**Six-axis robot arm for arc welding**

**Who needs it**
- Fabricators who weld brackets, frames and axle parts in closed cells.
- The arm carries the torch along the seam and the wire feeder on its own structure.

**Targets**
- Payload 20 kg at the tool flange, plus a 20 kg wire feeder on the arm.
- Reach 1,710 mm from the base's swing axis to the wrist centre.
- Load moment 40 N·m about the wrist's roll and bend axes, 20 N·m about the flange's own axis.
- Speed at least 160°/s on the three large axes and 350°/s on the three wrist axes.
- Base swing ±150°, wrist bend ±120°.
- Repeatability ±0.1 mm.
- Mass at most 330 kg.
- Motors total 5.6 kW, from a cabinet on three-phase 200 V.

**Must fit**
- Cell stand: four M16 bolts on a 300 mm square.
- Tool flange: ISO 9409-1-50-4-M6.
- Feeder: flat base, four M8 screws on 80 × 150 mm.
- Crane: spreader bar with two slings 450 mm apart.

**Use and service**
- Spatter, fume and grinding dust; starts and stops all day.
- No axis may drop when power fails.
- Positions are kept for two years with the cabinet off.
- The cable harness is changed as one finished piece.
- After a full-speed run into the end of the base swing, the robot is repaired on its stand.

**Volume and maker**
- 600 a year.
- The maker casts and machines iron and aluminium. It cannot grind gear flanks, and its foundry sets at most twelve chills in a mould.

## Design

**What 20 kg at 1,710 mm asks of the shoulder**

I split the reach as 185 + 760 + √(150² + 750²) = 1,710 mm: shoulder offset, lower arm, then elbow and forearm. I number the axes J1 to J6 from the floor.

The worst static case is the arm stretched level. About the shoulder, J2, the payload gives 196 N × 1.525 m + 40 = 339 N·m, and the feeder on top of the elbow 196 × 0.87 = 171. With the links' own weight I estimate 1,150 N·m. This joint sizes the robot.

The worst swing is J1 at full reach and 195°/s, an estimated 1.1 kJ. That is an inertia of 2 × 1,100 / 3.4² = 190 kg·m², which 2,000 N·m brings to speed in about 0.3 s.

**Motors on the joints, without a parallel link**

A parallel link could leave the elbow motor at the shoulder. That motor weighs 7.2 kg, so the link saves 7.2 × 9.81 × 0.76 = 54 N·m, under 5% of what J2 must give. It adds bearings and limits how far the elbow folds. I put the J2 and J3 motors on their axes.

The J5 and J6 motors could sit behind the elbow and drive through nested shafts, but these would fill the hollow roll joint that the wrist cables need. In the forearm, two motors of 1.5 kg load J3 with only 1.5 × 9.81 × (0.425 + 0.55) = 14 N·m.

**A base joint with a hole through it**

With a motor on the J1 axis, the harness would have to wrap round the base through 340°. I use a hollow cycloidal reducer and run the harness up a tube of 53 mm bore. The 1.5 kW motor stands 119 mm to the side and drives through 28 and 91 teeth of module 2. The ratio is 36.75 × 91/28 = 119, so 195°/s needs 3,880 rpm from a motor wound for 5,000. The drive gives 670 N·m rated and 2,000 at peak.

The gear pair has 0.12 mm of backlash. At the wrist this is 0.12 / 91 / 36.75 × 1,710 = 0.06 mm, which is why the gears stand ahead of the reducer.

The reducer's own bearings carry the turret. They allow 3,920 N·m of tilt, against an estimated 3,300.

**Shoulder and elbow**

J2 has a 2.2 kW motor and a 145 to 1 cycloidal reducer rated at 1,225 N·m. That leaves 6% over the static load, and a larger reducer would need a larger shoulder. At 190°/s the motor turns at 4,590 rpm.

J3 has 1.0 kW and 141 to 1, for 410 N·m. The payload takes 196 × 0.765 + 40 = 190 of that; the rest is for the forearm, wrist and feeder.

The spare 75 N·m at J2 equals 20 kg at the lower arm's middle. In iron the arm would gain more than that, so every casting beyond the shoulder is aluminium A356. The lower arm is a cored box under an open cable channel, so it resists twist without its cover.

**A wrist that keeps the flange close**

J4 is a hollow strain wave unit of 50 to 1 behind a 38 to 61 spur pair. It gives 52 N·m. J5 is an 80 to 1 unit in the fork's right arm, driven by a belt, and also gives 52 N·m.

A J6 motor in line with the flange would be 96 mm long without its shaft, and there is only 69 mm between the bend axis and the J6 reducer. Starting at the bend axis, it would push the flange out 27 mm and cost 5 N·m of wrist moment, and its leads would have to flex at the bend axis. I bring J6 in by a belt, a cross shaft on the bend axis and a mitre pair instead. The flange then stands 115 mm from the bend axis and J6 gives 31 N·m. Bending the wrist also turns this train, so the controller must compensate.

The wrist motors reach 5,350 rpm at most and are wound for 6,000.

**A stop that is allowed to bend**

Rubber alone cannot take 1.1 kJ in the room under the turret. The J1 stop is a steel plate with a tapered horn, and a polyurethane sleeve for slow knocks. I estimate 41 kN and 32 mm of bend. At the root that is 41,000 × 106 / (20 × 46² / 4) = 411 MPa, and halfway along the taper 386 MPa, so the horn yields along its length and not at one notch. Its two M12 screws lie outside the turret's flange and it slides out to the back, so a bent block is changed with the robot standing.

**Cables outside two joints, inside the rest**

The motors fill the J2 and J3 axes, so the harness passes these joints outside, in two 50 mm conduits clamped at both ends. I estimate that they close to a radius of 84 mm at worst. The conduit must flex to 60 mm, and the 9 mm leads to 7.5 × 9 = 68 mm. The wrist leads pass through the J4 tube after a loose loop that takes the twist.

The largest connector for the J1 tube is 49 mm over its corners. The inserts go down one by one and are fixed to the rear plate from behind. At the other end, the torch socket's flange is 31 mm square and would not pass a 24.5 mm hole in the elbow, so its contacts would have to be fitted on the robot. I set the socket on a plate over a notch that opens toward the elbow's cover, and it slides in from there with its lead on. So the harness is fitted and removed finished.

**Castings, sheet and gears at 600 a year**

The base is grey iron; the turret and its tray cover are ductile iron. These and the aluminium links are sand cast, the hollow ones on cores, and milled. Twelve chills do not cover every thick spot in the turret, so its tray screws sit in 13 mm lugs that the wall can feed. Whether twelve are enough for the rest is still to be worked out with the foundry.

The flat covers are laser-cut sheet, 2 or 3 mm thick, because 600 sets do not justify press tools. The four spur gears are 42CrMo4, tempered first and finish-hobbed last on a ground bore or spigot, as hardened teeth would need flank grinding. I estimate 600 MPa on the J1 flanks at peak, of some 700 allowed.

Motors, reducers, bearings, seals, belts and mitre gears are bought.

**Lifting it level**

One eye is on the tray cover at the right. The other stands on a 240 mm post at the left. They are 453 mm apart, so the slings hang straight from the 450 mm bar. The right eye lies 132 mm lower, so its sling must be that much longer. The robot must be folded first: lower arm right back, elbow closed. I estimate that its centre of gravity then hangs 100 mm under the line between the eyes. In a taller pose it could turn over, so a yellow plate under the right eye is engraved with the folded pose, and with a taller one crossed out.

**Order of assembly**

The J1 reducer goes into the upturned turret, which is lowered onto the base and screwed from below. The J1 tube and motor follow, then the J2 drive, lower arm and elbow. The J4 motor, gears and reducer enter the elbow as one cartridge from the front. The wrist is built into the fork before the forearm meets the roll drum. The harness is laid in from the open tray, arm and elbow before their covers close, and its wrist leads are plugged in as those motors go into the forearm. The battery board has its own lid, so the cell is changed with the cabinet connected.

**Check against the brief**

- Reach: met, 1,710 mm.
- Payload and feeder: not shown yet. An estimated 1,150 of 1,225 N·m at J2 is the thinnest margin. The moments at J2 and J3 must be summed from the pieces' masses before release; above 1,225 at J2 or 410 at J3, that joint needs a larger reducer.
- Wrist moments: met. J5 carries 40 plus the wrist's own 1.7 N·m, of 52; J4 has 52 and J6 31.
- Speeds: met, 195, 190 and 180°/s, then 400, 400 and 600°/s.
- Base swing and wrist bend: met, ±170° and ±140°.
- Repeatability: to be tested.
- Mass: met. My sum of the pieces is 297 kg, under 330.
- Power: met, 1.5 + 2.2 + 1.0 + 3 × 0.3 = 5.6 kW at 200 V.
- Stand, tool flange and feeder patterns: met. On its right side the feeder may reach only 19 mm past its front screws, because the elbow's side box rises there; the buyer has yet to confirm that its base fits.
- Lifting: slings met; the balance is to be tested. In any taller pose the robot must not be lifted, as it could turn over in its slings; the plate under the right eye shows the folded pose and this ban.
- Power failure: every motor has a brake. J2's holds 16 N·m against 1,150 / 145 = 7.9: met. J3's needs at most 410 / 141 = 2.9 N·m, J4's and J5's 42 / 80 = 0.5 and J6's 20 / 50 = 0.4, to be confirmed on the bought motors.
- Position memory: met. Two years at 90 µA need 1.6 Ah, and a 3.6 V lithium AA cell holds about 2.4.
- Harness change: met. The torch socket stays on its lead and slides out of the elbow on its plate, once the cover and four screws are off.
- End-of-swing crash: to be tested. The stop block can be changed on the stand, but that the horn alone takes the whole run is an estimate: 15% strain, of the 26% that the steel bears. Whether the J1 bearings stand the 41 kN must be worked out with the reducer's maker.
- Spatter and daily starts: to be tested. The two outside conduits are the exposed pieces; if spatter pierces their polyurethane, they need a jacket, which isn't in the model. The J1 gear flanks have little in reserve at peak, so their life must be worked out for the cell's daily cycle.

design.py (build123d, millimetres) builds the pieces and their assembly, and ends with product, the parts list, where each made piece names the folder of its shop programs. Its other words: bodies: what moves as one, the first standing still; joins: how the copies of a body hold; joints: a tree, each at 0 in the pose drawn; couples: gears, screws, belts and cables; cables: drawn only; order: each copy with the way it comes from, and how far; show: about six seconds of the product at work; stands: false if it is held, hung or bolted down; mounted: what a wall, door or bench holds; part_of: the larger machine; carries: the load of its use; yearly: how many are made in a year; spec: the ratings, loads, sizes and flows of such a product; drives: what moves each axis; tools: tool points with their payload. Part 1 of 5:

FILE: design.py
"""Six-axis arc welding robot, 20 kg payload, 1710 mm reach."""

import functools
import math
from dataclasses import dataclass, replace

from build123d import *


# ---------------------------------------------------------------- axes and pose
# Each link has its own frame: x forward, y to the robot's left, z up.
SHOULDER_X, SHOULDER_Z = 185, 525
ARM_LENGTH, ELBOW_OFFSET, FOREARM_LENGTH, FLANGE_REACH = 760, 150, 750, 115
LEAN, RISE = 38, 31.5  # lower arm back from upright, forearm above level; the flange faces down
BASE = Rot(0, 0, -90)
ARM = BASE * Pos(SHOULDER_X, 0, SHOULDER_Z) * Rot(0, -LEAN, 0)
ELBOW = ARM * Pos(0, 0, ARM_LENGTH) * Rot(0, LEAN - RISE, 0)
FORE = ELBOW * Pos(0, 0, ELBOW_OFFSET)
WRIST = FORE * Pos(FOREARM_LENGTH, 0, 0) * Rot(0, RISE, 0)
FRONT, BACK, LEFT, RIGHT, UP, DOWN = (1, 0, 0), (-1, 0, 0), (0, 1, 0), (0, -1, 0), (0, 0, 1), (0, 0, -1)

# ---------------------------------------------------------------- shop sizes
DRAFT, STOCK, SPOT, LEAD = 1.2, 3, 1.6, 0.6  # degrees; machining stock on castings, and under a screw's head; lead-in chamfer
SLOPE = math.tan(math.radians(DRAFT))
PITCH = {2: 0.4, 3: 0.5, 4: 0.7, 5: 0.8, 6: 1, 8: 1.25, 10: 1.5, 12: 1.75, 16: 2}
CLEAR = {3: 3.4, 4: 4.5, 5: 5.5, 6: 6.6, 8: 9, 10: 11, 12: 13.5, 16: 18}
HEAD = {3: 5.5, 4: 7, 5: 8.5, 6: 10, 8: 13, 10: 16, 12: 18, 16: 24}
SOCKET = {3: 2.5, 4: 3, 5: 4, 6: 5, 8: 6, 10: 8, 12: 10, 16: 14}
SPIGOT_PLAY, WIDE_PLAY = 0.04, 0.12  # come off a spigot's diameter, and off a wide one's
PRESS, WIDE_PRESS = 0.01, 0.02  # interference of a ground bearing seat, and of a wide one; shoulders hold the rings
BOND = 0.02  # play of a bearing seat that is bonded
POINT, HSS_POINT = math.tan(math.radians(20)), math.tan(math.radians(31))  # cones of a 140 and a 118 degree drill
SUNK_HEAD = (17.9, 4.96)  # ISO 10642 M8
SHEET = 2
TOOLING = 6.6  # holes by which a casting is held on the mill, and through which it drains
JIG_FACE = 8  # a jig's hole in a slope starts on a spot face


def turns(count, first=0):
    return [first + 360 * k / count for k in range(count)]


def groups(count, each, step, first):
    return [middle + step * (k - (each - 1) / 2) for middle in turns(count, first) for k in range(each)]


# ---------------------------------------------------------------- bought drives
@dataclass(frozen=True)
class Servo:
    """AC servo motor: flange face on z = 0, shaft toward +z."""
    square: float
    flange: float
    pilot: float
    pilot_high: float
    circle: float
    screw: int
    shaft: float
    shoulder: float
    shaft_end: float
    stator: float
    brake: float
    encoder: float
    tail: float
    tail_corner: float
    key: tuple
    plugs: tuple


BIG_KEY, SMALL_KEY, SHORT_KEY, SUN_KEY, MITRE_KEY = (6, 28), (4, 16), (4, 10), (6, 18), (3, 8)  # DIN 6885 A: width, length
KEY_PROUD, KEYWAY_PLAY = {6: 2.5, 4: 1.5, 3: 1.2}, 0.3
# A motor's power plug and its encoder plug differ in size, so that neither fits the other's socket.
ROUND_PLUGS = (38.1, 25.4 / 18, 16, 66), (23, 1, 10, 40)  # MIL-DTL-5015 shell 24, and M23: thread, its pitch and length, length of the plug
FLAT_PLUGS, FLAT_SOCKET = ((20, 24, 9, 11), (16, 20, 8, -12)), 4  # width, length, height, place across the motor's end; height of their sockets
J1_MOTOR = Servo(130, 12, 110, 6, 145, 8, 22, 8, 50, 88, 40, 38, 84, 10, BIG_KEY, ROUND_PLUGS)
J2_MOTOR = replace(J1_MOTOR, stator=112)
J3_MOTOR = replace(J1_MOTOR, stator=52)
SMALL_MOTOR = Servo(60, 7, 50, 3, 70, 4, 12, 4, 27, 52, 26, 18, 52, 15, SMALL_KEY, FLAT_PLUGS)


@dataclass(frozen=True)
class Cycloid:
    """Two-stage cycloidal reducer: output face on z = 0, motor side toward +z."""
    outside: float
    pilot: float
    output: float
    bore: float
    flange_from: float
    flange_to: float
    case_to: float
    length: float
    case_circle: float
    case_screw: int
    output_circle: float
    output_angles: tuple
    cranks: tuple
    crank_radius: float
    gear_radius: float
    gear_z: float
    dowel: float
    play: float = SPIGOT_PLAY  # of its two spigots: close where the motor's shaft alone carries the input gear


J1_GEAR = Cycloid(250, 199, 176, 71, 44, 66, 82, 80, 228, 10, 140, tuple(groups(3, 4, 20, 60)), (0, 120, 240), 64, 23, 83, 0, WIDE_PLAY)
J2_GEAR = Cycloid(221, 186, 164, 40, 28, 50, 66, 78, 202, 10, 140, tuple(groups(3, 5, 20, 90)), (30, 150, 270), 38, 25, 12, 30)
J3_GEAR = Cycloid(159, 130, 118, 40, 20, 38, 54, 64, 145, 6, 100, tuple(groups(2, 4, 28, -5)), (85, 265), 29, 19, 10, 58)
CASE_SCREWS, OUTPUT_SCREW, OUTPUT_THREAD, PILOT_DEEP, SPUR_WIDE = 16, 10, 18, 4, 10
THROW, CORD, RING_Z = 1, 2.5, 6  # of the cranks; of the O-rings; their place on a pilot
GROOVE_DEEP, GROOVE_WIDE = 2, 3.4  # an O-ring is squeezed by a fifth, and fills 72% of its groove
PLUG_WASHER = (12.2, 15.5, 1.5)  # DIN 7603, under a grease plug
HUB_WASHER, SCREW_SEAL, SPRING_WASHER = (10.5, 20, 2), (6.7, 11, 1), (5.1, 8.8, 1.6)  # ISO 7089 M10; bonded seal M6; DIN 7980 M5
DOWEL, SMALL_DOWEL, WAVE_DOWEL = (8, 20), (5, 14), (4, 10)
PIN_PRESS, PIN_LAND = 0.02, {8: 1.6, 4: 1}  # the reducers' dowels are diamond pins: interference of the shank, and width of the head's two lands
PIN_SHANK, PIN_FLOAT = 0.6, 0.3  # the shank's share of the length; blind holes shut each pin in, with so much room at each end
DRAIN, DRAIN_ANGLE = 8, 106  # the grease way through the J1 carrier, on the circle of its screws


@dataclass(frozen=True)
class Wave:
    """Strain wave unit with a crossed roller bearing: output face on z = 0, input toward +z."""
    outside: float
    body: float
    output: float
    flange_from: float
    flange_to: float
    body_to: float
    case_circle: float
    case_screws: int
    case_screw: int
    output_circle: float
    output_screws: int
    output_screw: int
    first_screw: float
    dowel: tuple
    shaft: float
    shaft_to: float
    bore: float


J4_GEAR = Wave(147, 115, 97, 14, 25, 57, 132, 12, 5, 72, 12, 5, 0, (72, 45), 55, 65, 36)
J5_GEAR = Wave(96, 80, 64, 20, 28, 32, 88, 12, 4, 40, 10, 4, 0, (56, 90), 12, 54, 0)
J6_GEAR = Wave(96, 70, 56, -6, 6, 34, 82, 8, 5, 44, 8, 4, 22.5, (44, 180), 15, 91, 0)
WAVE_THREAD, WAVE_PILOT, WAVE_SHOULDER, WAVE_LIP = 7.5, 3, 15, 1.5
# The J4 unit has a hollow input shaft: a 6809 in its output's hub and a 6811 in its case's back carry the wheel and the cam's thrust.
J4_PILOT_BEARING, J4_BACK_BEARING, J4_SHOULDER = (45, 58, 7), (55, 72, 9), 4  # a shoulder is so much wider than its ring's bore
# The J5 unit is of the input shaft type: a 6901 in its output's hub and a 6001 in its case's nose carry the belt's pull.
J5_PILOT_BEARING, J5_NOSE_BEARING, J5_NOSE = (12, 24, 6), (12, 28, 8), 36

# ---------------------------------------------------------------- harness fittings
LEAD_HOLE, LEAD_WAYS, GROMMET_LONG = 46, (-9, 9), 10  # a motor plug passes the hole; the two leads lie so far off its middle
POWER, SMALL_POWER, SIGNAL, EARTH, HOSE = 9, 6, 5, 4, 6
SMALL_CLIP, LARGE_CLIP, CLIP_WIDE, CLIP_LINER, CLIP_BAND, CLIP_REACH = 22, 27, 15, 1.8, 1, 11.5  # DIN 3016, each a little under its packed bundle; from the bundle to the screw
CLIP_RISE = CLIP_LINER + CLIP_BAND
LUG, LUG_PALM = (5.3, 8.5, 20, 4.8), 1.7  # hole, width, length, barrel
UNION, UNION_PORT, UNION_TAIL = (16, 1.5, 12), (9.728, 0.907, 8), 22  # body and G1/8 port: thread, pitch, length

# ---------------------------------------------------------------- base
DRUM_R, DRUM_TOP, RIM_R, RIM_TOP, BASE_WALL = 198, 162, 192, 174, 12
FOOT, FOOT_HIGH, FOOT_CORNER, FLOOR_PATTERN = 348, 28, 26, 300
BASE_PARTING, BOX_BACK, BOX_HALF, BOX_SHELF, BOX_TOP, BOX_NOTCH = 15, -312, 110, 140, 174, 242
FOOT_BAND, BOX_STEP = 1.5, 2  # the foot stands so far out from drum and box, and the box's top so far in
WELL_R, DECK_UNDER, J1_OUTPUT_Z, DECK_HOLE = 138, 88, 108, 104
PLATE_Z, PLATE_Y, PLATE_SIZE, PLATE_WINDOW, PLATE_THICK = 90, -39, (122, 140), (112, 108), 3
LID_Z, LID_Y, LID_SIZE, LID_WINDOW = 80, 62, (76, 116), (56, 80)
STOP_Z, STOP_THICK, STOP_X, STOP_HALF, STOP_CORNER = 161, 20, (-366, -256), 74, 40  # the stop block lies in a channel on the box, behind the turret's flange
HORN_X, HORN_WIDE, HORN_TIP, HORN_SLOT = (-318, -228, -199), (46, 26), 12, 20  # its horn's root, knee and end; width at root and tip; the tip's thickness
STOP_SCREWS, STOP_PLAY, STOP_RUBBER = (-278, 56), 0.6, (5, 2.5)  # the sleeve is thicker at the sides than above and below
J1_MARK, MARK_PIN, SMALL_PIN = (-150, 85), 8, 5  # a pin through the turret's flange into the base zeroes J1
J1_DATUM = (118, 168)  # this hole and the zeroing hole tie the J1 reducer's bores to its motor's

# ---------------------------------------------------------------- turret
TURRET_R, TURRET_UNDER, TURRET_RIM, TURRET_WALL = 224, 178, 204, 10
TRAY = [(-208, 196), (199, 196), (199, 272), (56, 349), (15, 351), (-208, 317)]
TRAY_Y, TRAY_COVER_THICK, TRAY_CHAMFER = -222, 6, [(197, -168), (166, -226)]
TRAY_COVER = [(-203, 204), (167, 204), (167, 283), (54, 344), (15, 346), (-203, 312)]
TRAY_SMALL_SCREWS = [(-190, 301), (-190, 215), (-1, 333), (155, 272)]
TRAY_BIG_SCREWS = [(-16, 216), (149, 216)]
TRAY_LUG = 13  # these screws go through lugs that are hardly thicker than the wall that feeds them
EYE_X, EYE_Y, EYE_Z, EYE_BOSS, EYE_SHANK = -35, -246, 340, (21, 40), 22
CONDUIT, CONDUIT_Y, CONDUIT_BEND = 50, -192, 152
TRAY_ANGLE, TRAY_MOUTH, TRAY_SADDLE = 60, 220, 271  # the conduit rises toward the J2 axis; its mouth and its clamp lie so far from there
CLAMP_INSIDE, CLAMP_SPAN, CLAMP_WIDE, CLAMP_FOOT = CONDUIT - 1, 74, 20, 46  # a clamp squeezes the conduit's ribs
BUFFER, BUFFER_THICK, TRAY_BUFFER, REAR_BUFFER = 44, 11, (194, -140, 243), (-123, -170, 324)
REAR_THICK, BACK_STOP, OPEN_STOP = 18, 101, 169  # the arm meets its rear buffer so far back from upright, and the elbow so far open
POST_AT, POST, POST_STUD, TRAY_CLIP = (-70, 206, 232), (32, 240), (16, 50), (-70, 252)  # hexagon and length of the second eye's post
DUCT_X, DUCT_Y, DUCT_TOP = (-206, -78), (-66, 52), 354
GUSSET = [(-110, 210), (190, 210), (190, 500), (80, 494), (-110, 330)]
COLUMN = {  # plan of the column at four heights
    195: [(98, -77), (192, -77), (208, -34), (211, 0), (196, 76), (142, 150), (98, 150)],
    422: [(98, -77), (282, -77), (315, -34), (319, 0), (316, 26), (292, 54), (98, 54)],
    456: [(98, -77), (288, -77), (316, -34), (320, 0), (317, 11), (302, 21), (98, 21)],
    525: [(98, -77), (298, -77), (317, -34), (320, 0), (317, 11), (304, 21), (98, 21)],
}
SHOULDER_R, SHOULDER_Y, MOTOR_Y, CAVITY_Y = 137, -78, 22, -6
MARK_PAD, GUSSET_HOLE = (160, 206, 677), (56, 406)
DOG, DOG_Z = [(202, -15), (222, -18), (222, 18), (202, 15)], 163  # its flanks lie flat on the stop, 0.7 degrees past each end of J1
DOME_R, DOME_TOP = 33, 322  # the room over the mouth of the J1 tube
J1_SEAT_Z = J1_OUTPUT_Z + J1_GEAR.flange_to
J1_MODULE, J1_TEETH, J1_FACE, J1_GEAR_Z, DECK_TOP = 2, (28, 91), 16, 204, 250
J1_CENTRES = J1_MODULE * sum(J1_TEETH) / 2
J1_BEARING, J1_BEARING_Z, J1_SEAL = (80, 100, 10), 224, (60, 80, 8)
SUN_BEARING, J1_FLOAT = (70, 90, 10), 0.3  # the centre gear stands on this bearing in the carrier, and its upper one floats
J1_TUBE_BORE, J1_TUBE_FLANGE, J1_TUBE_CIRCLE, J1_TUBE_TOP = 53, (98, 5), 84, 254
J1_TUBE_CONE, J4_TUBE_CONE = (56, 7), (27.5, 4.5)  # DIN 3760 lead-ins of 17 degrees for the seals' lips: end diameter and length
INPUT_SEAL, INPUT_SEAL_Y = (35, 52, 7), 6
J2_OUTPUT_Y, J3_OUTPUT_Y = -92, -76

# ---------------------------------------------------------------- lower arm
ARM_INNER, ARM_OUTER, ARM_FLOOR, ARM_WALL = -114, -226, -126, 15
HUB_R, HUB_Y, HUB_FLANGE_R, HUB_FLANGE_Y, HUB_POCKET, HUB_SEAT = 109, -138, 130, -82, 166, -122
TOP_R, TOP_Y, TOP_FLANGE_Y, TOP_POCKET, TOP_SEAT = 92, -122, -67, 124, -97
TOP_BLEND, TOP_BLEND_SIDES = (145, 25, 16), (3, 35)  # the upper hub's foot on the inner face: radius, height and fillet; inset and slope of its sides
ARM_WAIST = (58, -106, 410)  # front and back edge at this distance along the arm
ARM_RAMPS = (5, 148, 570, 745)  # the rim rises between the first two and falls between the last two
ARM_COVER = [(57, 139), (-80, 125), (-95, 380), (-86, 579), (52, 562), (48, 380)]
ARM_SCREWS = [(43, 151), (-68, 139), (41, 366), (-72, 368), (41, 551), (-73, 567)]
ARM_LUG, ARM_LUG_Y = [(55, 225), (82, 292), (55, 312)], -160
ARM_BUFFER, SMALL_BUFFER = (66, -152, 546), 34
TOP_PAD, TOP_PAD_Y = [(70, 702), (96, 714), (96, 782), (78, 790)], -70  # carries the upper jig holes; it runs to the parting
ARM_MARKS = [(HUB_FLANGE_R - 3, -91, 0), (TOP_R + 1, -86, ARM_LENGTH)]
COLLAR_AT, COLLAR = (2, ARM_OUTER, 130), (74, 44, 10)  # foam round the conduit at the cover's lower edge: width, depth, thickness
ARM_MOUTH = [(95, 40), (52, 139), (43, 380), (47, 562), (95, 760), (-82, 760), (-81, 579), (-89, 380), (-75, 125), (-92, 40)]  # the channel stays inside the cover's edge
ARM_DECK, ARM_BOX, ARM_SKIN, ARM_SIDE = -164, (79, 150, 620, 717), 7, 12  # a deck closes the arm to a box; it rises and falls between these
ARM_PRINTS, ARM_PRINT = [(-18, z) for z in (232, 350, 545)], 50  # windows in the deck, for the core
SADDLES, ARM_CLIPS, ARM_EARTH = [(0, 180), (-8, 480)], [(-8, 285), (-8, 420)], (-55, -167, 400)
OPEN_BUFFER = (122.5, 128)  # where the buffer on the arm's horn meets the back of the elbow's side box
HUB_PLUG, HUB_JIG_HOLE = (27, 38), (18, -115.5, -121)

# ---------------------------------------------------------------- elbow
ELBOW_R, ELBOW_Y, ELBOW_LEFT, ELBOW_TOP, ELBOW_WALL = 100, -64, 54, 256, 8
NECK = [(-94, 18), (-58, 160), (32, 259), (182, 259), (182, 60), (128, -20), (60, -66), (-60, -40)]
NECK_LEFT = [(-72, 74), (-53, 157), (35, 258), (178, 258), (178, 54), (134, -10), (74, -46), (74, 74)]
ELBOW_PAD = [(111, -8), (126, -8), (150, 50), (103, 62)]
BARREL_R, BARREL_BACK, BARREL_X = 103, 105, 256
SIDE_BOX = [(119, 106), (172, 44), (253, 44), (253, 291), (124, 291)]
SIDE_BOX_Y, SIDE_BOX_STEP, SIDE_BOX_FRONT = -183, -38, 248
ELBOW_COVER = [(123, 108), (174, 48), (249, 48), (249, 287), (128, 287)]
ELBOW_SCREWS = [(226, 277), (139, 277), (239, 167), (239, 58), (199, 58), (134, 152)]
SPOUT, SPOUT_ANGLE, SPOUT_LONG = (143, 74), 41, 100
ELBOW_SOCKET, ELBOW_PORT, SOCKET_SHELL = (-150, 256), (-102, 258), (24.5, 24.6, 31)  # MIL-DTL-26482 shell 16: hole, screws, flange
SOCKET_PLATE, SOCKET_PLATE_SCREWS, SOCKET_PLATE_Y, SOCKET_NOTCH = (55.4, 48), (44, 40), -5, (66, 30)  # the torch socket's plate, its middle from the socket's, and the notch behind it
HATCH, HATCH_Y = [(-30, 106), (100, 106), (100, 214), (14, 214), (-30, 163)], 52.5
HATCH_WINDOW, HATCH_SCREWS = (53, 160, 74, 78), [(-22, 114), (92, 114), (92, 206), (20, 206)]
ELBOW_CLIP = (190, -168, 175)
J3_MARK = (83, 64)  # the hole for the zeroing jig
SHELF_X, SHELF_Y, SHELF_THICK = (0, 118), (-100, 70), 6
J4_OUTPUT_X, J4_MOTOR_X, J4_CASE, J4_RING_X, J4_CIRCLE = 270, 176, 172, 268, 188
J4_MODULE, J4_TEETH, J4_FACE, J4_SEAL, J4_INPUT_CIRCLE = 1, (38, 61), 10, (30, 42, 7), 45
J4_CENTRES = J4_MODULE * sum(J4_TEETH) / 2
J4_TUBE_BORE, J4_TUBE_FLANGE, J4_TUBE_CIRCLE = 25, (56, 4), 45
ROLL_R, ROLL_SKIRT, ROLL_WEB, ROLL_BORE = 91, 100, 10, 150
ROLL_MARK = (280, 131, 93.5)  # a jig pins this hole of the drum to one in the gear case's rim, and so zeroes J4: its place, its angle from the left, the radius of its face

# ---------------------------------------------------------------- forearm and wrist
ROOT_X, ROOT_R, ROOT_THICK, ROOT_CIRCLE, ROOT_HOLE = 326, 92, 9, 168, 76
FORE_HALF, FORE_HIGH, FORK_R, FORK_Y, FORK_X = 62, 53, 60, (-29, 41), 668
FORE_ROOM, FORE_RECESS, FORE_WINDOW = (42, 45), (346, 612, 35), (34, 50, 41, 32)  # a motor's windows reach back on its near and its far side, forward, and up
COVER_X, COVER_FLANGE, COVER_HIGH, COVER_WALL, BULGE_X, BULGE_HALF, BULGE_END = 340, 4, 21, 4, 352, 44, 789
CROWN_SLOPE, SCALLOP = 14, 6.5  # the crown's flank is hollowed round each screw
COVER_SCREWS = [(x, z) for x in (349, 470, 591, 694) for z in (-46, 46)] + [(804, 0)]
BEND_LIMIT, SCOOP_X, SCOOP_FROM = 140, 556, 53
BELT_PITCH, BELT_WIDE, PULLEY_TEETH, J5_BELT, J6_BELT = 5, 9, 20, 100, 150  # HTD 5M; belts by their teeth
J5_MOTOR_X, J6_MOTOR_X = (FOREARM_LENGTH - (teeth - PULLEY_TEETH) * BELT_PITCH / 2 for teeth in (J5_BELT, J6_BELT))
MOTOR_SEAT, MOTOR_PLATE, PLATE_SCREWS = 50, (120, 64, 5), (95, 44)
TIGHTEN, SLACKEN = 2, 9  # a motor plate slides so far back, and so far toward the wrist, which lets the belt over the pulley's flange
PULLEY_Y, PULLEY_HUB, PULLEY_FLANGE, PULLEY_FACE = 57.5, (22, 7.5), (36, 1), 10.5
WRIST_R, WRIST_Y, NOSE_R, NOSE_Z = 53, (-27, 39), 47, -97
FORK_MARKS, WRIST_MARK_Y = [(734, 52), (752, 52)], 31  # a jig on the left fork pins the straight wrist, and so zeroes J5
NOSE_RIB, NOSE_MARK_Z, NOSE_HOLE = (10, 2), -90, (-60, -64)  # a jig between the rib's hole and the tool's pin hole zeroes J6; angle and height of its clamping hole
J5_OUTPUT_Y, WRIST_WALL_Y, WRIST_CHAMBER, WRIST_DATUM, CLAMP_RING = -24, -19.5, 50, 20, (31, 49, 2)
J6_OUTPUT_Z = NOSE_Z - J6_GEAR.flange_to
SUPPORT_BEARING, SUPPORT_FLOAT, SHAFT_BEARING, SHAFT_BEARINGS_Y = (40, 52, 7), 0.5, (12, 24, 6), (31, 48)
CARTRIDGE, CARTRIDGE_FLANGE, CARTRIDGE_CIRCLE, CARTRIDGE_Y = 54, 74, 64, (29, 52, 57)
MITRE_MODULE, MITRE_TEETH, MITRE_MOUNT, MITRE_HUB, MITRE_BORE = 1.25, 20, 24, 21, 10
SHIM, INPUT_BEARING = (MITRE_BORE, 16, 0.5), SHAFT_BEARING  # DIN 988, picked to set the mesh; two of these bearings hold the J6 input shaft
INPUT_BORE, INPUT_SPIGOT, INPUT_FLANGE, INPUT_CIRCLE, INPUT_SCREW = 28, (30, 2), (45, 3), 38, 3  # their housing, on the back of the J6 reducer
MITRE_SHOULDER = MITRE_MOUNT + SHIM[2]
TOOL_D, TOOL_CIRCLE, TOOL_RECESS, TOOL_PIN = 63, 50, 31.5, 6  # ISO 9409-1-50-4-M6


# ================================================================ helpers
def plane(at, way):
    """The plane through a point that looks the given way."""
    return Plane(at, x_dir=(0, 0, 1) if way[0] and way[1] else (0, 1, 0) if way[0] else (1, 0, 0), z_dir=way)


def radial(angle):
    return math.cos(math.radians(angle)), math.sin(math.radians(angle)), 0


def side(y):
    """The side view's plane at y: a sketch on it is drawn in x and z."""
    return Plane.XZ.offset(-y)


def ring(at, way, circle, angles):
    return [plane(at, way).from_local_coords((circle / 2 * math.cos(math.radians(a)), circle / 2 * math.sin(math.radians(a)))) for a in angles]


def grid(at, way, size):
    return [plane(at, way).from_local_coords((u * size[0] / 2, v * size[1] / 2)) for u in (-1, 1) for v in (-1, 1)]


def on_side(points, y):
    return [Vector(x, y, z) for x, z in points]


def shifted(points, way, by):
    return [Vector(p) + Vector(way) * by for p in points]


def outline(points, corner=0, inset=0):
    """A polygon with round corners, drawn in by inset."""
    with BuildSketch() as sketch:
        with BuildLine():
            Polyline(*points, close=True)
        make_face()
        if inset:
            offset(amount=-inset, kind=Kind.INTERSECTION)
        if corner:
            fillet(sketch.vertices(), corner)
    face = sketch.face()
    return face if face.normal_at().Z > 0 else -face


def rectangle(x0, x1, y0, y1, corner=0):
    return outline([(x0, y0), (x1, y0), (x1, y1), (x0, y1)], corner)


def disc(x, y, radius):
    return Face(Wire.make_circle(radius, Plane((x, y, 0))))


def drafted(face, start, *lengths, edge=0, taper=DRAFT):
    """A face drawn out from a plane, to one side or both, with draft and rounded ends."""
    with BuildPart() as part:
        for length in lengths:
            extrude(start * face, amount=abs(length), dir=start.z_dir * math.copysign(1, length), taper=taper)
        if edge:
            ends = [f for f in part.faces().filter_by(GeomType.PLANE) if any(abs(start.to_local_coords(f.center()).Z - n) < 1e-3 for n in lengths)]
            fillet([e for f in ends for e in f.edges()], edge)
    return part.part


def turned(profile, at=(0, 0, 0), way=UP):
    """A body of revolution from (radius, height) points; a third number rounds that corner."""
    with BuildPart() as part:
        with BuildSketch(Plane.XZ) as section:
            with BuildLine():
                Polyline(*[p[:2] for p in profile], close=True)
            make_face()
            for r, z, *corner in profile:
                if corner:
                    fillet(section.vertices().sort_by_distance((r, z, 0))[0], corner[0])
        revolve(axis=Axis.Z)
    return plane(at, way).location * part.part


def blend(builder, shape, radius):
    """Adds a shape to a casting, with a fillet where the two meet."""
    before = builder.part
    add(shape)
    fillet(new_edges(before, shape, combined=builder.part), radius)


def tube(bore, outside, z0, z1, at=(0, 0, 0), way=UP):
    return turned([(bore / 2, z0), (outside / 2, z0), (outside / 2, z1), (bore / 2, z1)], at, way)


@dataclass
class Turning:
    """A turned shape from z = 0. A step is (diameter, where it ends), and a cone has its end diameter as well."""
    outside: list
    inside: list = ()
    edge: float = LEAD

    @property
    def length(self):
        return self.outside[-1][1]

    def line(self, bore=False):
        """The outside or the bore as (radius, z) points, with a chamfer on each corner that stands out."""
        steps, inward, points, start = self.inside if bore else self.outside, 1 if bore else -1, [], 0
        for k, (d, end, *cone) in enumerate(steps):
            r0, r1, edge = d / 2, (cone[0] if cone else d) / 2, self.edge
            before, after = points[-1][0] if k else inward * 1e3, steps[k + 1][0] / 2 if k + 1 < len(steps) else inward * 1e3
            points += [(r0 + inward * edge, start), (r0, start + edge)] if (before - r0) * inward > edge else [(r0, start)] * (before != r0)
            points += [(r1, end - edge), (r1 + inward * edge, end)] if (after - r1) * inward > edge else [(r1, end)]
            start = end
        return points

    def solid(self):
        return turned([*self.line(), *(self.line(bore=True) or [(0, 0), (0, self.length)])[::-1]])


@dataclass
class Cut:
    """A machined feature. It starts at its places on a face that looks `way`, and clears `above` over them."""
    kind: str
    name: str
    way: tuple
    places: list
    size: object
    depth: float = 0
    above: float = 0
    corner: float = 0
    pitch: float = 0
    point: float = POINT
    path: tuple = ()

    @property
    def core(self):
        return round(self.size - self.pitch, 2)

    @property
    def drilled(self):
        return self.depth + 2.5 * self.pitch

    def shape(self):
        top = self.above + 0.01
        if self.kind in ("pocket", "slot"):
            with BuildPart() as pocket:
                with BuildSketch(Plane.XY.offset(-self.depth)):
                    if self.kind == "slot":
                        SlotOverall(*self.size[::-1], rotation=90)
                    else:
                        RectangleRounded(*self.size, self.corner)
                extrude(amount=self.depth + top)
            return pocket.part
        if self.kind == "track":  # an end mill of this size runs along the path
            with BuildPart() as track:
                with BuildSketch(Plane.XY.offset(-self.depth)):
                    for start, end in zip(self.path, self.path[1:]):
                        SlotCenterPoint((Vector(start) + Vector(end)) / 2, end, self.size)
                extrude(amount=self.depth + top)
            return track.part
        if self.kind == "spigot":  # all between two diameters is cleared; the inner one is left standing
            r, far = self.size[0] / 2, self.size[1] / 2
            return turned([(r, -self.depth), (far, -self.depth), (far, top), (r - LEAD, top), (r - LEAD, 0), (r, -LEAD)])
        if self.kind == "groove":
            return tube(*self.size, -self.depth, top)
        if self.kind == "back":  # cut from behind a flange
            return tube(0, self.size, -self.depth, 0)
        r = self.size / 2
        if self.kind == "tap":
            wall = [(0, -self.drilled - self.core / 2 * POINT), (self.core / 2, -self.drilled), (self.core / 2, -self.depth), (r, -self.depth)]
        elif self.kind == "sink":  # for a countersunk screw
            return turned([(0, -self.depth), (r, -self.depth), (r, r - SUNK_HEAD[0] / 2), (SUNK_HEAD[0] / 2, 0), (SUNK_HEAD[0] / 2, top), (0, top)])
        elif self.kind in ("drill", "ream"):
            wall = [(0, -self.depth - r * self.point), (r, -self.depth)]
        else:
            wall = [(0, -self.depth), (r, -self.depth)]
        mouth = [(r, -LEAD), (r + LEAD, 0), (r + LEAD, top)] if self.kind == "seat" else [(r, top)]
        return turned([*wall, *mouth, (0, top)])


def recess(name, at, way, d, depth=0, above=2 * STOCK):
    """A round pocket, or with no depth a round face."""
    return Cut("round", name, way, [Vector(at)], d, depth, above)


def seat(name, at, way, d, depth):
    """An H7 bore with a lead-in."""
    return Cut("seat", name, way, [Vector(at)], d, depth)


def face_groove(name, at, way, bore):
    """For an O-ring of this bore, which the grease presses against the outer wall."""
    return Cut("groove", name, way, [Vector(at)], (bore + 2 * CORD - 2 * GROOVE_WIDE, bore + 2 * CORD), GROOVE_DEEP)


def pocket(name, at, way, size, depth=0, above=2 * STOCK, corner=11):
    return Cut("pocket", name, way, [Vector(at)], size, depth, above, corner)


def spot(name, places, way, d, depth=0, above=2 * STOCK):
    """Spot faces, or with a depth counterbores."""
    return Cut("spot", name, way, list(map(Vector, places)), d, depth, above)


def drill(name, places, way, d, depth, above=0, point=POINT):
    return Cut("drill", name, way, list(map(Vector, places)), d, depth, above, point=point)


def ream(name, places, way, d, depth, above=0, point=POINT):
    return Cut("ream", name, way, list(map(Vector, places)), d, depth, above, point=point)


def tap(name, places, way, m, depth, pitch=0, above=0):
    return Cut("tap", name, way, list(map(Vector, places)), m, depth, above, pitch=pitch or PITCH[m])


def machine(cuts):
    """Takes the machined features out of the part that is being built."""
    add([plane(p, cut.way).location * tool for cut in cuts for tool in [cut.shape()] for p in cut.places], mode=Mode.SUBTRACT)


def thread(male, d, pitch, start, end):
    return {"male": male, "d": d, "pitch": pitch, "from": list(start), "to": list(end)}


def threads(cuts):
    """The tapped holes of a bought piece."""
    return [thread(False, cut.size, cut.pitch, p, p - Vector(cut.way) * cut.depth) for cut in cuts if cut.kind == "tap" for p in cut.places]


def key_seat(key, shaft, z):
    """The closed keyway in a shaft along z, on its +x side."""
    wide, long = key
    return Cut("slot", "keyway", FRONT, [Vector(shaft / 2, 0, z)], (wide, long), wide - KEY_PROUD[wide], 1, wide / 2)


def keyway(key, bore):
    """The broached keyway of a hub along z: its width, and how far from the axis it ends."""
    return key[0], bore / 2 + KEY_PROUD[key[0]] + KEYWAY_PLAY


def broach(key, bore):
    wide, reach = keyway(key, bore)
    with Locations((reach / 2, 0, 0)):
        Box(reach, wide, 500, mode=Mode.SUBTRACT)


def motor_holes(motor, at, way):
    return ring(at, way, motor.circle, turns(4, 45))


def ring_size(pilot):
    """The bore of the O-ring in a pilot's groove."""
    return pilot - 2 * GROOVE_DEEP


def ring_groove(pilot, z):
    return tube(ring_size(pilot), pilot + 1, z - GROOVE_WIDE / 2, z + GROOVE_WIDE / 2)


def face_ring(gear):
    """The bore of the O-ring on a carrier's face: it lies inside the screws."""
    return gear.output_circle - 25


def clip_screw(d):
    """How far a P-clip's screw stands from the middle of its bundle."""
    return d / 2 + CLIP_REACH


def motor_seat(name, motor, at, way, sunk=0):
    """Pilot bore and tapped holes of a servo flange."""
    return [seat(f"{name} motor pilot", Vector(at) - Vector(way) * sunk, way, motor.pilot, motor.pilot_high + 1 - sunk),
            tap(f"{name} motor screws", motor_holes(motor, at, way), way, motor.screw, 1.25 * motor.screw + 6)]


def case_holes(gear, at, way, skip=None):
    return ring(at, way, gear.case_circle, [a for a in turns(CASE_SCREWS) if a != skip])


def output_holes(gear, at):
    """The carrier's threads of a reducer that lies along y."""
    return ring(at, LEFT, gear.output_circle, gear.output_angles)


def dowel_place(gear, at, way=LEFT):
    return ring(at, way, gear.output_circle, [gear.dowel])


def pin_seat(name, places, way, size):
    """The blind hole in a link that takes a diamond pin's shank."""
    return ream(name, places, way, size[0], PIN_SHANK * size[1] + PIN_FLOAT)


def pin_socket(places, size):
    """The blind hole in a reducer's output that takes its head."""
    return spot("dowel", places, DOWN, size[0], (1 - PIN_SHANK) * size[1] + PIN_FLOAT, 0)


def wave_dowel(gear, at=(0, 0, 0), way=UP, turn=0):
    """The dowel that clocks a strain wave reducer's output."""
    circle, angle = gear.dowel
    return ring(at, way, circle, [angle + turn])


def reducer_seat(name, gear, x, z, face_y, output_y):
    """A cycloidal reducer's seat from the right, and its motor's from the left; the input hole is bored with the one and is the datum of the other."""
    flange_y = output_y + gear.flange_to
    return [recess(f"{name} housing face", (x, face_y, z), RIGHT, gear.outside + 58),
            recess(f"{name} flange recess", (x, face_y, z), RIGHT, gear.outside + 5, flange_y - face_y, 0),
            seat(f"{name} reducer pilot", (x, flange_y, z), RIGHT, gear.pilot, CAVITY_Y - flange_y),
            seat(f"{name} input hole", (x, CAVITY_Y, z), RIGHT, 42, MOTOR_Y + STOCK + 1 - CAVITY_Y),
            tap(f"{name} case screws", case_holes(gear, (x, flange_y, z), RIGHT), RIGHT, gear.case_screw, 2 * gear.case_screw + 2),
            pocket(f"{name} motor face", (x, MOTOR_Y, z), LEFT, (J2_MOTOR.square + 6,) * 2),
            *motor_seat(name, J2_MOTOR, (x, MOTOR_Y, z), LEFT),
            seat(f"{name} seal seat", (x, MOTOR_Y - J2_MOTOR.pilot_high - 1, z), LEFT, INPUT_SEAL[1], MOTOR_Y - J2_MOTOR.pilot_high - 1 - INPUT_SEAL_Y)]


def reducer_hollow(gear, x, z, face_y, output_y):
    """The cast hollow in which that seat is cut."""
    flange_y, r, pilot = output_y + gear.flange_to - STOCK, gear.outside / 2 - 1, gear.pilot / 2 - STOCK
    return turned([(0, face_y - 10), (r + 1, face_y - 10), (r - 0.5, flange_y, 4), (pilot, flange_y, 3), (pilot - 1.2, CAVITY_Y - STOCK, 5), (0, CAVITY_Y - STOCK)], (x, 0, z), LEFT)


# ================================================================ base
FLOOR_HOLES = grid((0, 0, FOOT_HIGH - 3), UP, (FLOOR_PATTERN,) * 2)
BASE_TOOLING = ring((0, 0, J1_OUTPUT_Z + PILOT_DEEP + STOCK), UP, 2 * WELL_R - 34, turns(6))
DECK_HOLES = ring((0, 0, DECK_UNDER), UP, J1_GEAR.output_circle, J1_GEAR.output_angles)
PLATE_AT, LID_AT = Vector(BOX_BACK, PLATE_Y, PLATE_Z), Vector(BOX_BACK, LID_Y, LID_Z)
PLATE_HOLES, LID_HOLES = (grid(at, BACK, (wide - 18, high - 18)) for at, (wide, high) in ((PLATE_AT, PLATE_SIZE), (LID_AT, LID_SIZE)))
BASE_EARTH = Vector(BOX_BACK + 36, PLATE_Y - 44, 46)
STOP_HOLES, STOP_BOSS = [Vector(STOP_SCREWS[0], u * STOP_SCREWS[1], STOP_Z) for u in (-1, 1)], 23
J1_DRAIN = ring((0, 0, 0), UP, J1_GEAR.output_circle, [DRAIN_ANGLE])[0]
J1_OUTLET = Vector(J1_DRAIN.X, RIM_R, (DECK_UNDER + J1_OUTPUT_Z) / 2)  # under the reducer, as the inlet is over it


@functools.cache
def base_outside():
    parting, top_r = Plane.XY.offset(BASE_PARTING), DRUM_R - (DRUM_TOP - BASE_PARTING) * SLOPE
    with BuildPart() as base:
        for more, top, edge in ((-BOX_STEP, BOX_TOP, 5), (0, BOX_SHELF, 1.5), (FOOT_BAND, FOOT_HIGH, 1)):
            add(drafted(rectangle(BOX_BACK - 2 * STOCK, -120, -BOX_HALF - 2 - more, BOX_HALF + 2 + more, 8), parting, top - BASE_PARTING, edge=edge))
        add(turned([(0, BOX_SHELF + 2), (BOX_NOTCH, BOX_SHELF + 2, 4), (BOX_NOTCH + 1.5, BOX_TOP + 5), (0, BOX_TOP + 5)]), mode=Mode.SUBTRACT)
        for area, floor in ((rectangle(BOX_BACK - 20, -DRUM_R, STOCK - STOP_HALF, STOP_HALF - STOCK), STOP_Z + STOCK),  # the stop block's channel
                            (rectangle(-BOX_NOTCH - 20, -DRUM_R, -24, 24, 6), STOP_Z - 5)):  # and room to draw its buffer back
            add(drafted(area, Plane.XY.offset(floor), 20, taper=-DRAFT), mode=Mode.SUBTRACT)
        add(drafted(rectangle(-FOOT / 2, FOOT / 2, -FOOT / 2, FOOT / 2, FOOT_CORNER), parting, FOOT_HIGH + 1 - BASE_PARTING, -BASE_PARTING - STOCK, edge=2))
        band = [(DRUM_R + FOOT_BAND - 0.5, -STOCK), (DRUM_R + FOOT_BAND, BASE_PARTING), (DRUM_R + FOOT_BAND - 0.3, FOOT_HIGH - 2), (DRUM_R - 0.3, FOOT_HIGH)]
        add(turned([(0, -STOCK), *band, (top_r, DRUM_TOP, 1.5), (RIM_R - 2, DRUM_TOP + 2), (RIM_R - 2.3, RIM_TOP, 3), (0, RIM_TOP)]))
        floor = J1_OUTPUT_Z + PILOT_DEEP + STOCK
        add(turned([(0, floor), (WELL_R - 2, floor, 8), (WELL_R, RIM_TOP + 1), (0, RIM_TOP + 1)]), mode=Mode.SUBTRACT)
    return base.part


@functools.cache
def base_room():
    """The hollow under the deck and in the connector box, where the harness loops"""
    inner, under, middle = DRUM_R - BASE_WALL, DECK_UNDER - STOCK, Plane.XY.offset(PLATE_Z)
    with BuildPart() as room:
        add(turned([(0, -STOCK - 1), (inner, -STOCK - 1), (inner - 4, DRUM_TOP - 4, 10), (WELL_R + 14, DRUM_TOP - 4, 10), (WELL_R + 11, under, 16), (0, under)]))
        add(drafted(rectangle(BOX_BACK + 12, -140, -BOX_HALF + 9, BOX_HALF - 9, 10), Plane.XY.offset(BASE_PARTING + 9), DECK_UNDER - BASE_PARTING - 14, edge=5))
        add(drafted(rectangle(BOX_BACK + 14, -130, -BOX_HALF + 11, BOX_HALF - 11, 10), Plane.XY.offset(60), BOX_SHELF - 80, edge=5) - tube(0, 2 * WELL_R + 44, 0, DRUM_TOP))
        add(drafted(rectangle(BOX_BACK + 16, -BOX_NOTCH - 12, -BOX_HALF + 13, BOX_HALF - 13, 10), middle, STOP_Z - BASE_WALL - PLATE_Z, edge=5))
        for at, window in ((PLATE_AT, PLATE_WINDOW), (LID_AT, LID_WINDOW)):
            with BuildSketch(plane(at + (30, 0, 0), BACK)):
                RectangleRounded(*window, 12)
            extrude(amount=40)
        add([turned([(0, -STOP_BOSS), (13, -STOP_BOSS, 2), (14, 0), (0, 0)], at) for at in STOP_HOLES], mode=Mode.SUBTRACT)  # bosses for the stop block's screws
        add(drafted(rectangle(J1_OUTLET.X - 10, J1_OUTLET.X + 10, WELL_R - 10, DRUM_R), Plane.XY.offset(under + 2), DRUM_TOP - under, taper=0), mode=Mode.SUBTRACT)  # rib for the grease way
        post = rectangle(BASE_EARTH.X - SPOT, BASE_EARTH.X + 16, BASE_EARTH.Y - 6, BASE_EARTH.Y + 6, 2)  # for the earth screw
        add(drafted(post, Plane.XY.offset(BASE_PARTING), BASE_EARTH.Z + 5 - BASE_PARTING, taper=0), mode=Mode.SUBTRACT)
    return room.part


def base_cuts():
    return [drill("tooling holes", BASE_TOOLING, UP, TOOLING, 36),
            pocket("mounting face", (0, 0, 0), DOWN, (2 * DRUM_R + 8,) * 2),
            recess("face for the carrier screws", (0, 0, DECK_UNDER), DOWN, J1_GEAR.output_circle + 24),
            recess("deck face", (0, 0, J1_OUTPUT_Z + PILOT_DEEP), UP, J1_GEAR.pilot + 12),
            seat("carrier pilot", (0, 0, J1_OUTPUT_Z + PILOT_DEEP), UP, J1_GEAR.output, PILOT_DEEP),
            recess("cable way", (0, 0, J1_OUTPUT_Z), UP, DECK_HOLE, J1_OUTPUT_Z - DECK_UNDER + 1, 0),
            drill("carrier screws", shifted(DECK_HOLES, UP, J1_OUTPUT_Z - DECK_UNDER), UP, CLEAR[OUTPUT_SCREW], J1_OUTPUT_Z - DECK_UNDER + 1),
            pin_seat("carrier dowel", dowel_place(J1_GEAR, (0, 0, J1_OUTPUT_Z), UP), UP, DOWEL),
            spot("floor bolt faces", FLOOR_HOLES, UP, 28),
            drill("floor bolts", grid((0, 0, 0), UP, (FLOOR_PATTERN,) * 2), DOWN, CLEAR[16], FOOT_HIGH - 2),
            pocket("stop block channel", (BOX_BACK + 42, 0, BOX_TOP), UP, (116, 2 * STOP_HALF + STOP_PLAY), BOX_TOP - STOP_Z, 1),
            tap("stop block screws", STOP_HOLES, UP, 12, STOP_BOSS + 4),
            ream("zeroing pin hole", [(*J1_MARK, RIM_TOP)], UP, MARK_PIN, 9),
            spot("drain ring seat", [J1_DRAIN + (0, 0, J1_OUTPUT_Z)], UP, DRAIN + 2 * CORD, GROOVE_DEEP, 0),
            drill("grease drain", [J1_DRAIN + (0, 0, J1_OUTPUT_Z)], UP, DRAIN, J1_OUTPUT_Z - J1_OUTLET.Z),
            pocket("outlet flat", J1_OUTLET + (0, 12, -12), UP, (44, 24), above=DRUM_TOP + 14 - J1_OUTLET.Z),
            tap("grease outlet", [J1_OUTLET], LEFT, 12, 14, pitch=1.5),
            drill("grease way", [J1_OUTLET], LEFT, 10.5, round(J1_OUTLET.Y - J1_DRAIN.Y - 2), point=HSS_POINT),
            pocket("connector plate face", (BOX_BACK, 0, PLATE_Z), BACK, (2 * BOX_HALF + 30, PLATE_SIZE[1] + 36), above=3 * STOCK),
            tap("connector plate and lid screws", PLATE_HOLES + LID_HOLES, BACK, 6, 11),
            spot("earth face", [BASE_EARTH], BACK, 15), tap("earth screw", [BASE_EARTH], BACK, 5, 10)]


def make_base():
    with BuildPart() as base:
        add(base_outside())
        add(base_room(), mode=Mode.SUBTRACT)
        machine(base_cuts())
    return base.part

# ================================================================ turret
def column_plan(z):
    """The plan of the column's leaning part at this height."""
    (z0, low), (z1, high) = list(COLUMN.items())[:2]
    return [tuple(a + (b - a) * (z - z0) / (z1 - z0) for a, b in zip(p, q)) for p, q in zip(low, high)]


J1_MOTOR_AT = Vector(0, J1_CENTRES, DECK_TOP)
J1_CASE_HOLES = case_holes(J1_GEAR, (0, 0, J1_SEAT_Z), UP, skip=90)
DUCT_MIDDLE = Vector(sum(DUCT_X) / 2, sum(DUCT_Y) / 2, DUCT_TOP)
DUCT_SIZE = (DUCT_X[1] - DUCT_X[0] - 8, DUCT_Y[1] - DUCT_Y[0] - 4)
DUCT_HOLES = grid(DUCT_MIDDLE, UP, (DUCT_SIZE[0] - 18, DUCT_SIZE[1] - 16))
MARK_HOLES = on_side([(MARK_PAD[0] + 10, MARK_PAD[2] - 10), (MARK_PAD[1] - 10, MARK_PAD[2] - 10)], SHOULDER_Y)
TURRET_TOOLING = ring((0, 0, TURRET_UNDER), UP, 400, (62, 128, 158, 294)) + [Vector(-170, -32, TURRET_UNDER)]
COLUMN_TOOLING = on_side([(121, 365), (116, 341), (206, 374)], SHOULDER_Y)
TOOLING_PAD = 9  # radius of the flat bosses on which these holes start in the column's sloping wall
FAR_TOOLING = [Vector(p.X, round(column_plan(p.Z - TOOLING_PAD)[-1][1]), p.Z) for p in COLUMN_TOOLING]
DUCT_TOOLING = Vector(-170, DUCT_Y[1], 238)
J2_NIPPLE = Vector(SHOULDER_X, MOTOR_Y, SHOULDER_Z + 80)
J1_NIPPLE = Vector(0, J1_CENTRES + 70, 226)
DATUM_HOLES = [Vector(x, y, TURRET_RIM - 1) for x, y in (J1_MARK, J1_DATUM)]
J1_LEAD_HOLE, J2_LEAD_HOLE = Vector(-165, DUCT_Y[1], 288), Vector(162, 95, 356)
CLIP_SEAT_Y, CLAMP_SEAT_Y = CONDUIT_Y + SMALL_CLIP / 2 + CLIP_RISE, CONDUIT_Y + CLAMP_INSIDE / 2
TRAY_CLIP_SCREW = Vector(TRAY_CLIP[0], CLIP_SEAT_Y, TRAY_CLIP[1] + clip_screw(SMALL_CLIP))
TRAY_WAY = Vector(math.cos(math.radians(TRAY_ANGLE)), 0, math.sin(math.radians(TRAY_ANGLE)))


def below_shoulder(far, y=CONDUIT_Y):
    """A place on the conduit's line in the tray."""
    return Vector(SHOULDER_X, y, SHOULDER_Z) - TRAY_WAY * far


TRAY_CLAMP = Plane(below_shoulder(TRAY_SADDLE, CLAMP_SEAT_Y), x_dir=TRAY_WAY.cross(Vector(RIGHT)), z_dir=RIGHT)
TRAY_CLAMP_HOLES = [TRAY_CLAMP.from_local_coords((u * CLAMP_SPAN / 2, 0)) for u in (-1, 1)]


def wedge(z0, z1, reach=400):
    """A slab that thins to both sides of the parting plane y = 0."""
    return drafted(rectangle(-reach, reach, z0, z1), side(0), TURRET_R + 20, -TURRET_R - 20)


def dome(wall=0):
    """The room over the J1 tube, or the wall round it: the tube's whole bore is open, and a plug can turn over it"""
    r, top = DOME_R + wall, DOME_TOP + wall
    return turned([(0, DECK_TOP - 1 - wall), (r, DECK_TOP - 1 - wall), (r, top, r - 12), (0, top)])


@functools.cache
def turret_outside():
    parting, raw_y = side(0), -TRAY_Y + STOCK
    with BuildPart() as disc_:
        add(turned([(0, TURRET_UNDER - 8), (TURRET_R, TURRET_UNDER - 8), (TURRET_R, TURRET_RIM - 1, 13), (0, TURRET_RIM + 22)]))
        add(wedge(TURRET_UNDER, 300), mode=Mode.INTERSECT)
    with BuildPart() as boss:
        add(tube(0, J1_GEAR.outside + 12, 150, 200))
        add(wedge(J1_SEAT_Z - 2 * STOCK, 300), mode=Mode.INTERSECT)
    with BuildPart() as deck:
        extrude(Plane.XY.offset(190) * outline([(-128, -20), (128, -20), (128, 0), (76, 194), (-76, 194), (-128, 0)], 14), amount=80)
        add(wedge(100, DECK_TOP + 2 * STOCK), mode=Mode.INTERSECT)
    with BuildPart() as tray:
        add(drafted(outline(TRAY, 9), parting, raw_y))
        (xa, ya), (xb, yb) = TRAY_CHAMFER
        extrude(Plane.XY.offset(150) * outline([(2 * xa - xb, 2 * ya - yb), (2 * xb - xa, 2 * yb - ya), (300, -300)]), amount=200, mode=Mode.SUBTRACT)
        corner = tray.faces().sort_by_distance(((xa + xb) / 2, (ya + yb) / 2, 240))[0]
        fillet(corner.edges().filter_by(lambda e: e.center().Y > 1 - raw_y), 5)
    with BuildPart() as dog:
        extrude(Plane.XY.offset(DOG_Z - 5) * outline(DOG, 1.5), amount=TURRET_RIM - DOG_Z - 9, dir=UP)
        add(wedge(DOG_Z, 300), mode=Mode.INTERSECT)
    with BuildPart() as column:
        loft([Plane.XY.offset(z) * outline(plan, 10) for z, plan in COLUMN.items()], ruled=True)
    with BuildPart() as duct:
        add(drafted(outline(GUSSET, 12), parting, -SHOULDER_Y + 1, -MOTOR_Y - 2, edge=6))
        blend(duct, drafted(rectangle(DUCT_X[0], DUCT_X[1], 202, DUCT_TOP + STOCK + 1, 6), parting, -DUCT_Y[0], -DUCT_Y[1], edge=4), 8)
    with BuildPart() as turret:
        add(disc_.part)
        blend(turret, column.part, 8)
        add(boss.part)
        add(deck.part)
        add(tray.part)
        add(dog.part)
        add(duct.part)
        for (x, y, z), half in ((REAR_BUFFER, BUFFER / 2 + 3), (POST_AT, POST[0] / 2 + 7)):  # pads for the rear buffer and the lifting post
            add(drafted(rectangle(x - half, x + half, z - 48, z + 2 * STOCK, 3), parting, -y - math.copysign(half, y)))
        add(dome(TURRET_WALL))
        add(drafted(disc(J2_LEAD_HOLE.X, J2_LEAD_HOLE.Z, LEAD_HOLE / 2 + 7), parting, -J2_LEAD_HOLE.Y))
        add([drafted(disc(x, z, TOOLING_PAD), parting, -y) for x, y, z in FAR_TOOLING])
        add(turned([(0, SHOULDER_Y - STOCK), (SHOULDER_R - 4, SHOULDER_Y - STOCK), (SHOULDER_R, 0), (SHOULDER_R - 0.8, MOTOR_Y + STOCK, 20), (0, MOTOR_Y + STOCK)], (SHOULDER_X, 0, SHOULDER_Z), LEFT))
        add(drafted(outline([(MARK_PAD[0] - 8, 640), (MARK_PAD[1] + 14, 640), (MARK_PAD[1], MARK_PAD[2] + 1), (MARK_PAD[0], MARK_PAD[2] + 1)], 6), parting, -SHOULDER_Y + 2, -6))
        add(reducer_hollow(J2_GEAR, SHOULDER_X, SHOULDER_Z, SHOULDER_Y, J2_OUTPUT_Y), mode=Mode.SUBTRACT)
    return turret.part


def tray_mouth(y0, y1):
    """The notch in the tray's slope that takes the conduit."""
    with BuildPart() as mouth:
        with BuildSketch(Plane(below_shoulder(TRAY_MOUTH, 0), x_dir=LEFT, z_dir=TRAY_WAY)):
            SlotCenterPoint(((y0 + y1) / 2, 0), (y1, 0), CONDUIT + 4)
        extrude(amount=22, both=True)
    return mouth.part


@functools.cache
def turret_room():
    """The harness way: over the deck, through the duct and the tray, and up the column"""
    (xa, ya), (xb, yb) = TRAY_CHAMFER
    with BuildPart() as tray:
        add(drafted(outline(TRAY, 9, TURRET_WALL + 4.5), side(TRAY_Y - STOCK - 1), TRAY_Y + 82, edge=6, taper=0))
        extrude(Plane.XY.offset(150) * outline([(2 * xa - xb - 11, 2 * ya - yb), (2 * xb - xa - 11, 2 * yb - ya), (300, -300)]), amount=200, mode=Mode.SUBTRACT)
        add(turned([(0, 180), (120, 180), (114, DECK_TOP + 2, 20), (0, DECK_TOP + 2)]), mode=Mode.SUBTRACT)
        for x, z in TRAY_SMALL_SCREWS + TRAY_BIG_SCREWS:
            add(turned([(0, -6), (15, -6), (14, TRAY_LUG, 4), (0, TRAY_LUG)], (x, TRAY_Y, z), LEFT), mode=Mode.SUBTRACT)
        x, y, z = TRAY_CLIP_SCREW  # a rib under the roof carries the harness clip
        add(drafted(rectangle(x - 7, x + 7, z - 10, z + 60, 4), side(0), SPOT - y, taper=0), mode=Mode.SUBTRACT)
        add(drafted(rectangle(-CLAMP_FOOT, CLAMP_FOOT, -6, 6, 4), TRAY_CLAMP.offset(SPOT), CLAMP_SEAT_Y, taper=0), mode=Mode.SUBTRACT)  # and one on the wall, the conduit's clamp
        x, y, z = REAR_BUFFER
        add(drafted(rectangle(x - BUFFER / 2 - 10, x + BUFFER / 2 + 10, z - 15, z + 20, 4), side(0), BUFFER / 2 + 10 - y, taper=0), mode=Mode.SUBTRACT)  # the roof is thicker under the buffer
    with BuildPart() as room:
        add(tray.part)
        add(tray_mouth(TRAY_Y - 2, CONDUIT_Y))
        add(drafted(outline([(-192, 218), (-116, 218), (-92, DECK_TOP), (-92, 318), (-192, 303)], 8), side(0), 120, -DUCT_Y[1] + TURRET_WALL + 2, edge=5))
        add(drafted(outline([(-120, DECK_TOP - 1), (150, DECK_TOP - 1), (150, 385), (60, 385), (40, 444), (-120, 306)], 8), side(0), -SHOULDER_Y - TURRET_WALL, -MOTOR_Y + TURRET_WALL - 2, edge=5))
        add(dome())
        with BuildSketch(Plane(DUCT_MIDDLE).offset(STOCK + 2)):
            RectangleRounded(DUCT_SIZE[0] - 26, DUCT_SIZE[1] - 24, 10)
        extrude(amount=-80)
        loft([Plane.XY.offset(z) * outline(column_plan(z), 6, TURRET_WALL + 1) for z in (DECK_TOP - 22, 392)])
    return room.part


def j1_hollow():
    """The cored hollow for the J1 reducer's pilot and its gears"""
    with BuildPart() as hollow:
        add(turned([(0, 160), (93, 160), (92, J1_BEARING_Z - STOCK, 6), (44, J1_BEARING_Z - STOCK, 4), (43, J1_BEARING_Z + 6, 4), (28, J1_BEARING_Z + 8), (27, DECK_TOP + 6), (0, DECK_TOP + 6)]))
        add(drafted(outline([(-88, 58), (88, 58), (64, J1_CENTRES + 54), (-64, J1_CENTRES + 54)], 16), Plane.XY.offset(J1_GEAR_Z - 1), J1_BEARING_Z - J1_GEAR_Z + 2, edge=4))
        add(turned([(0, -58), (28, -58, 4), (30, 10), (0, 10)], J1_MOTOR_AT))
    return hollow.part
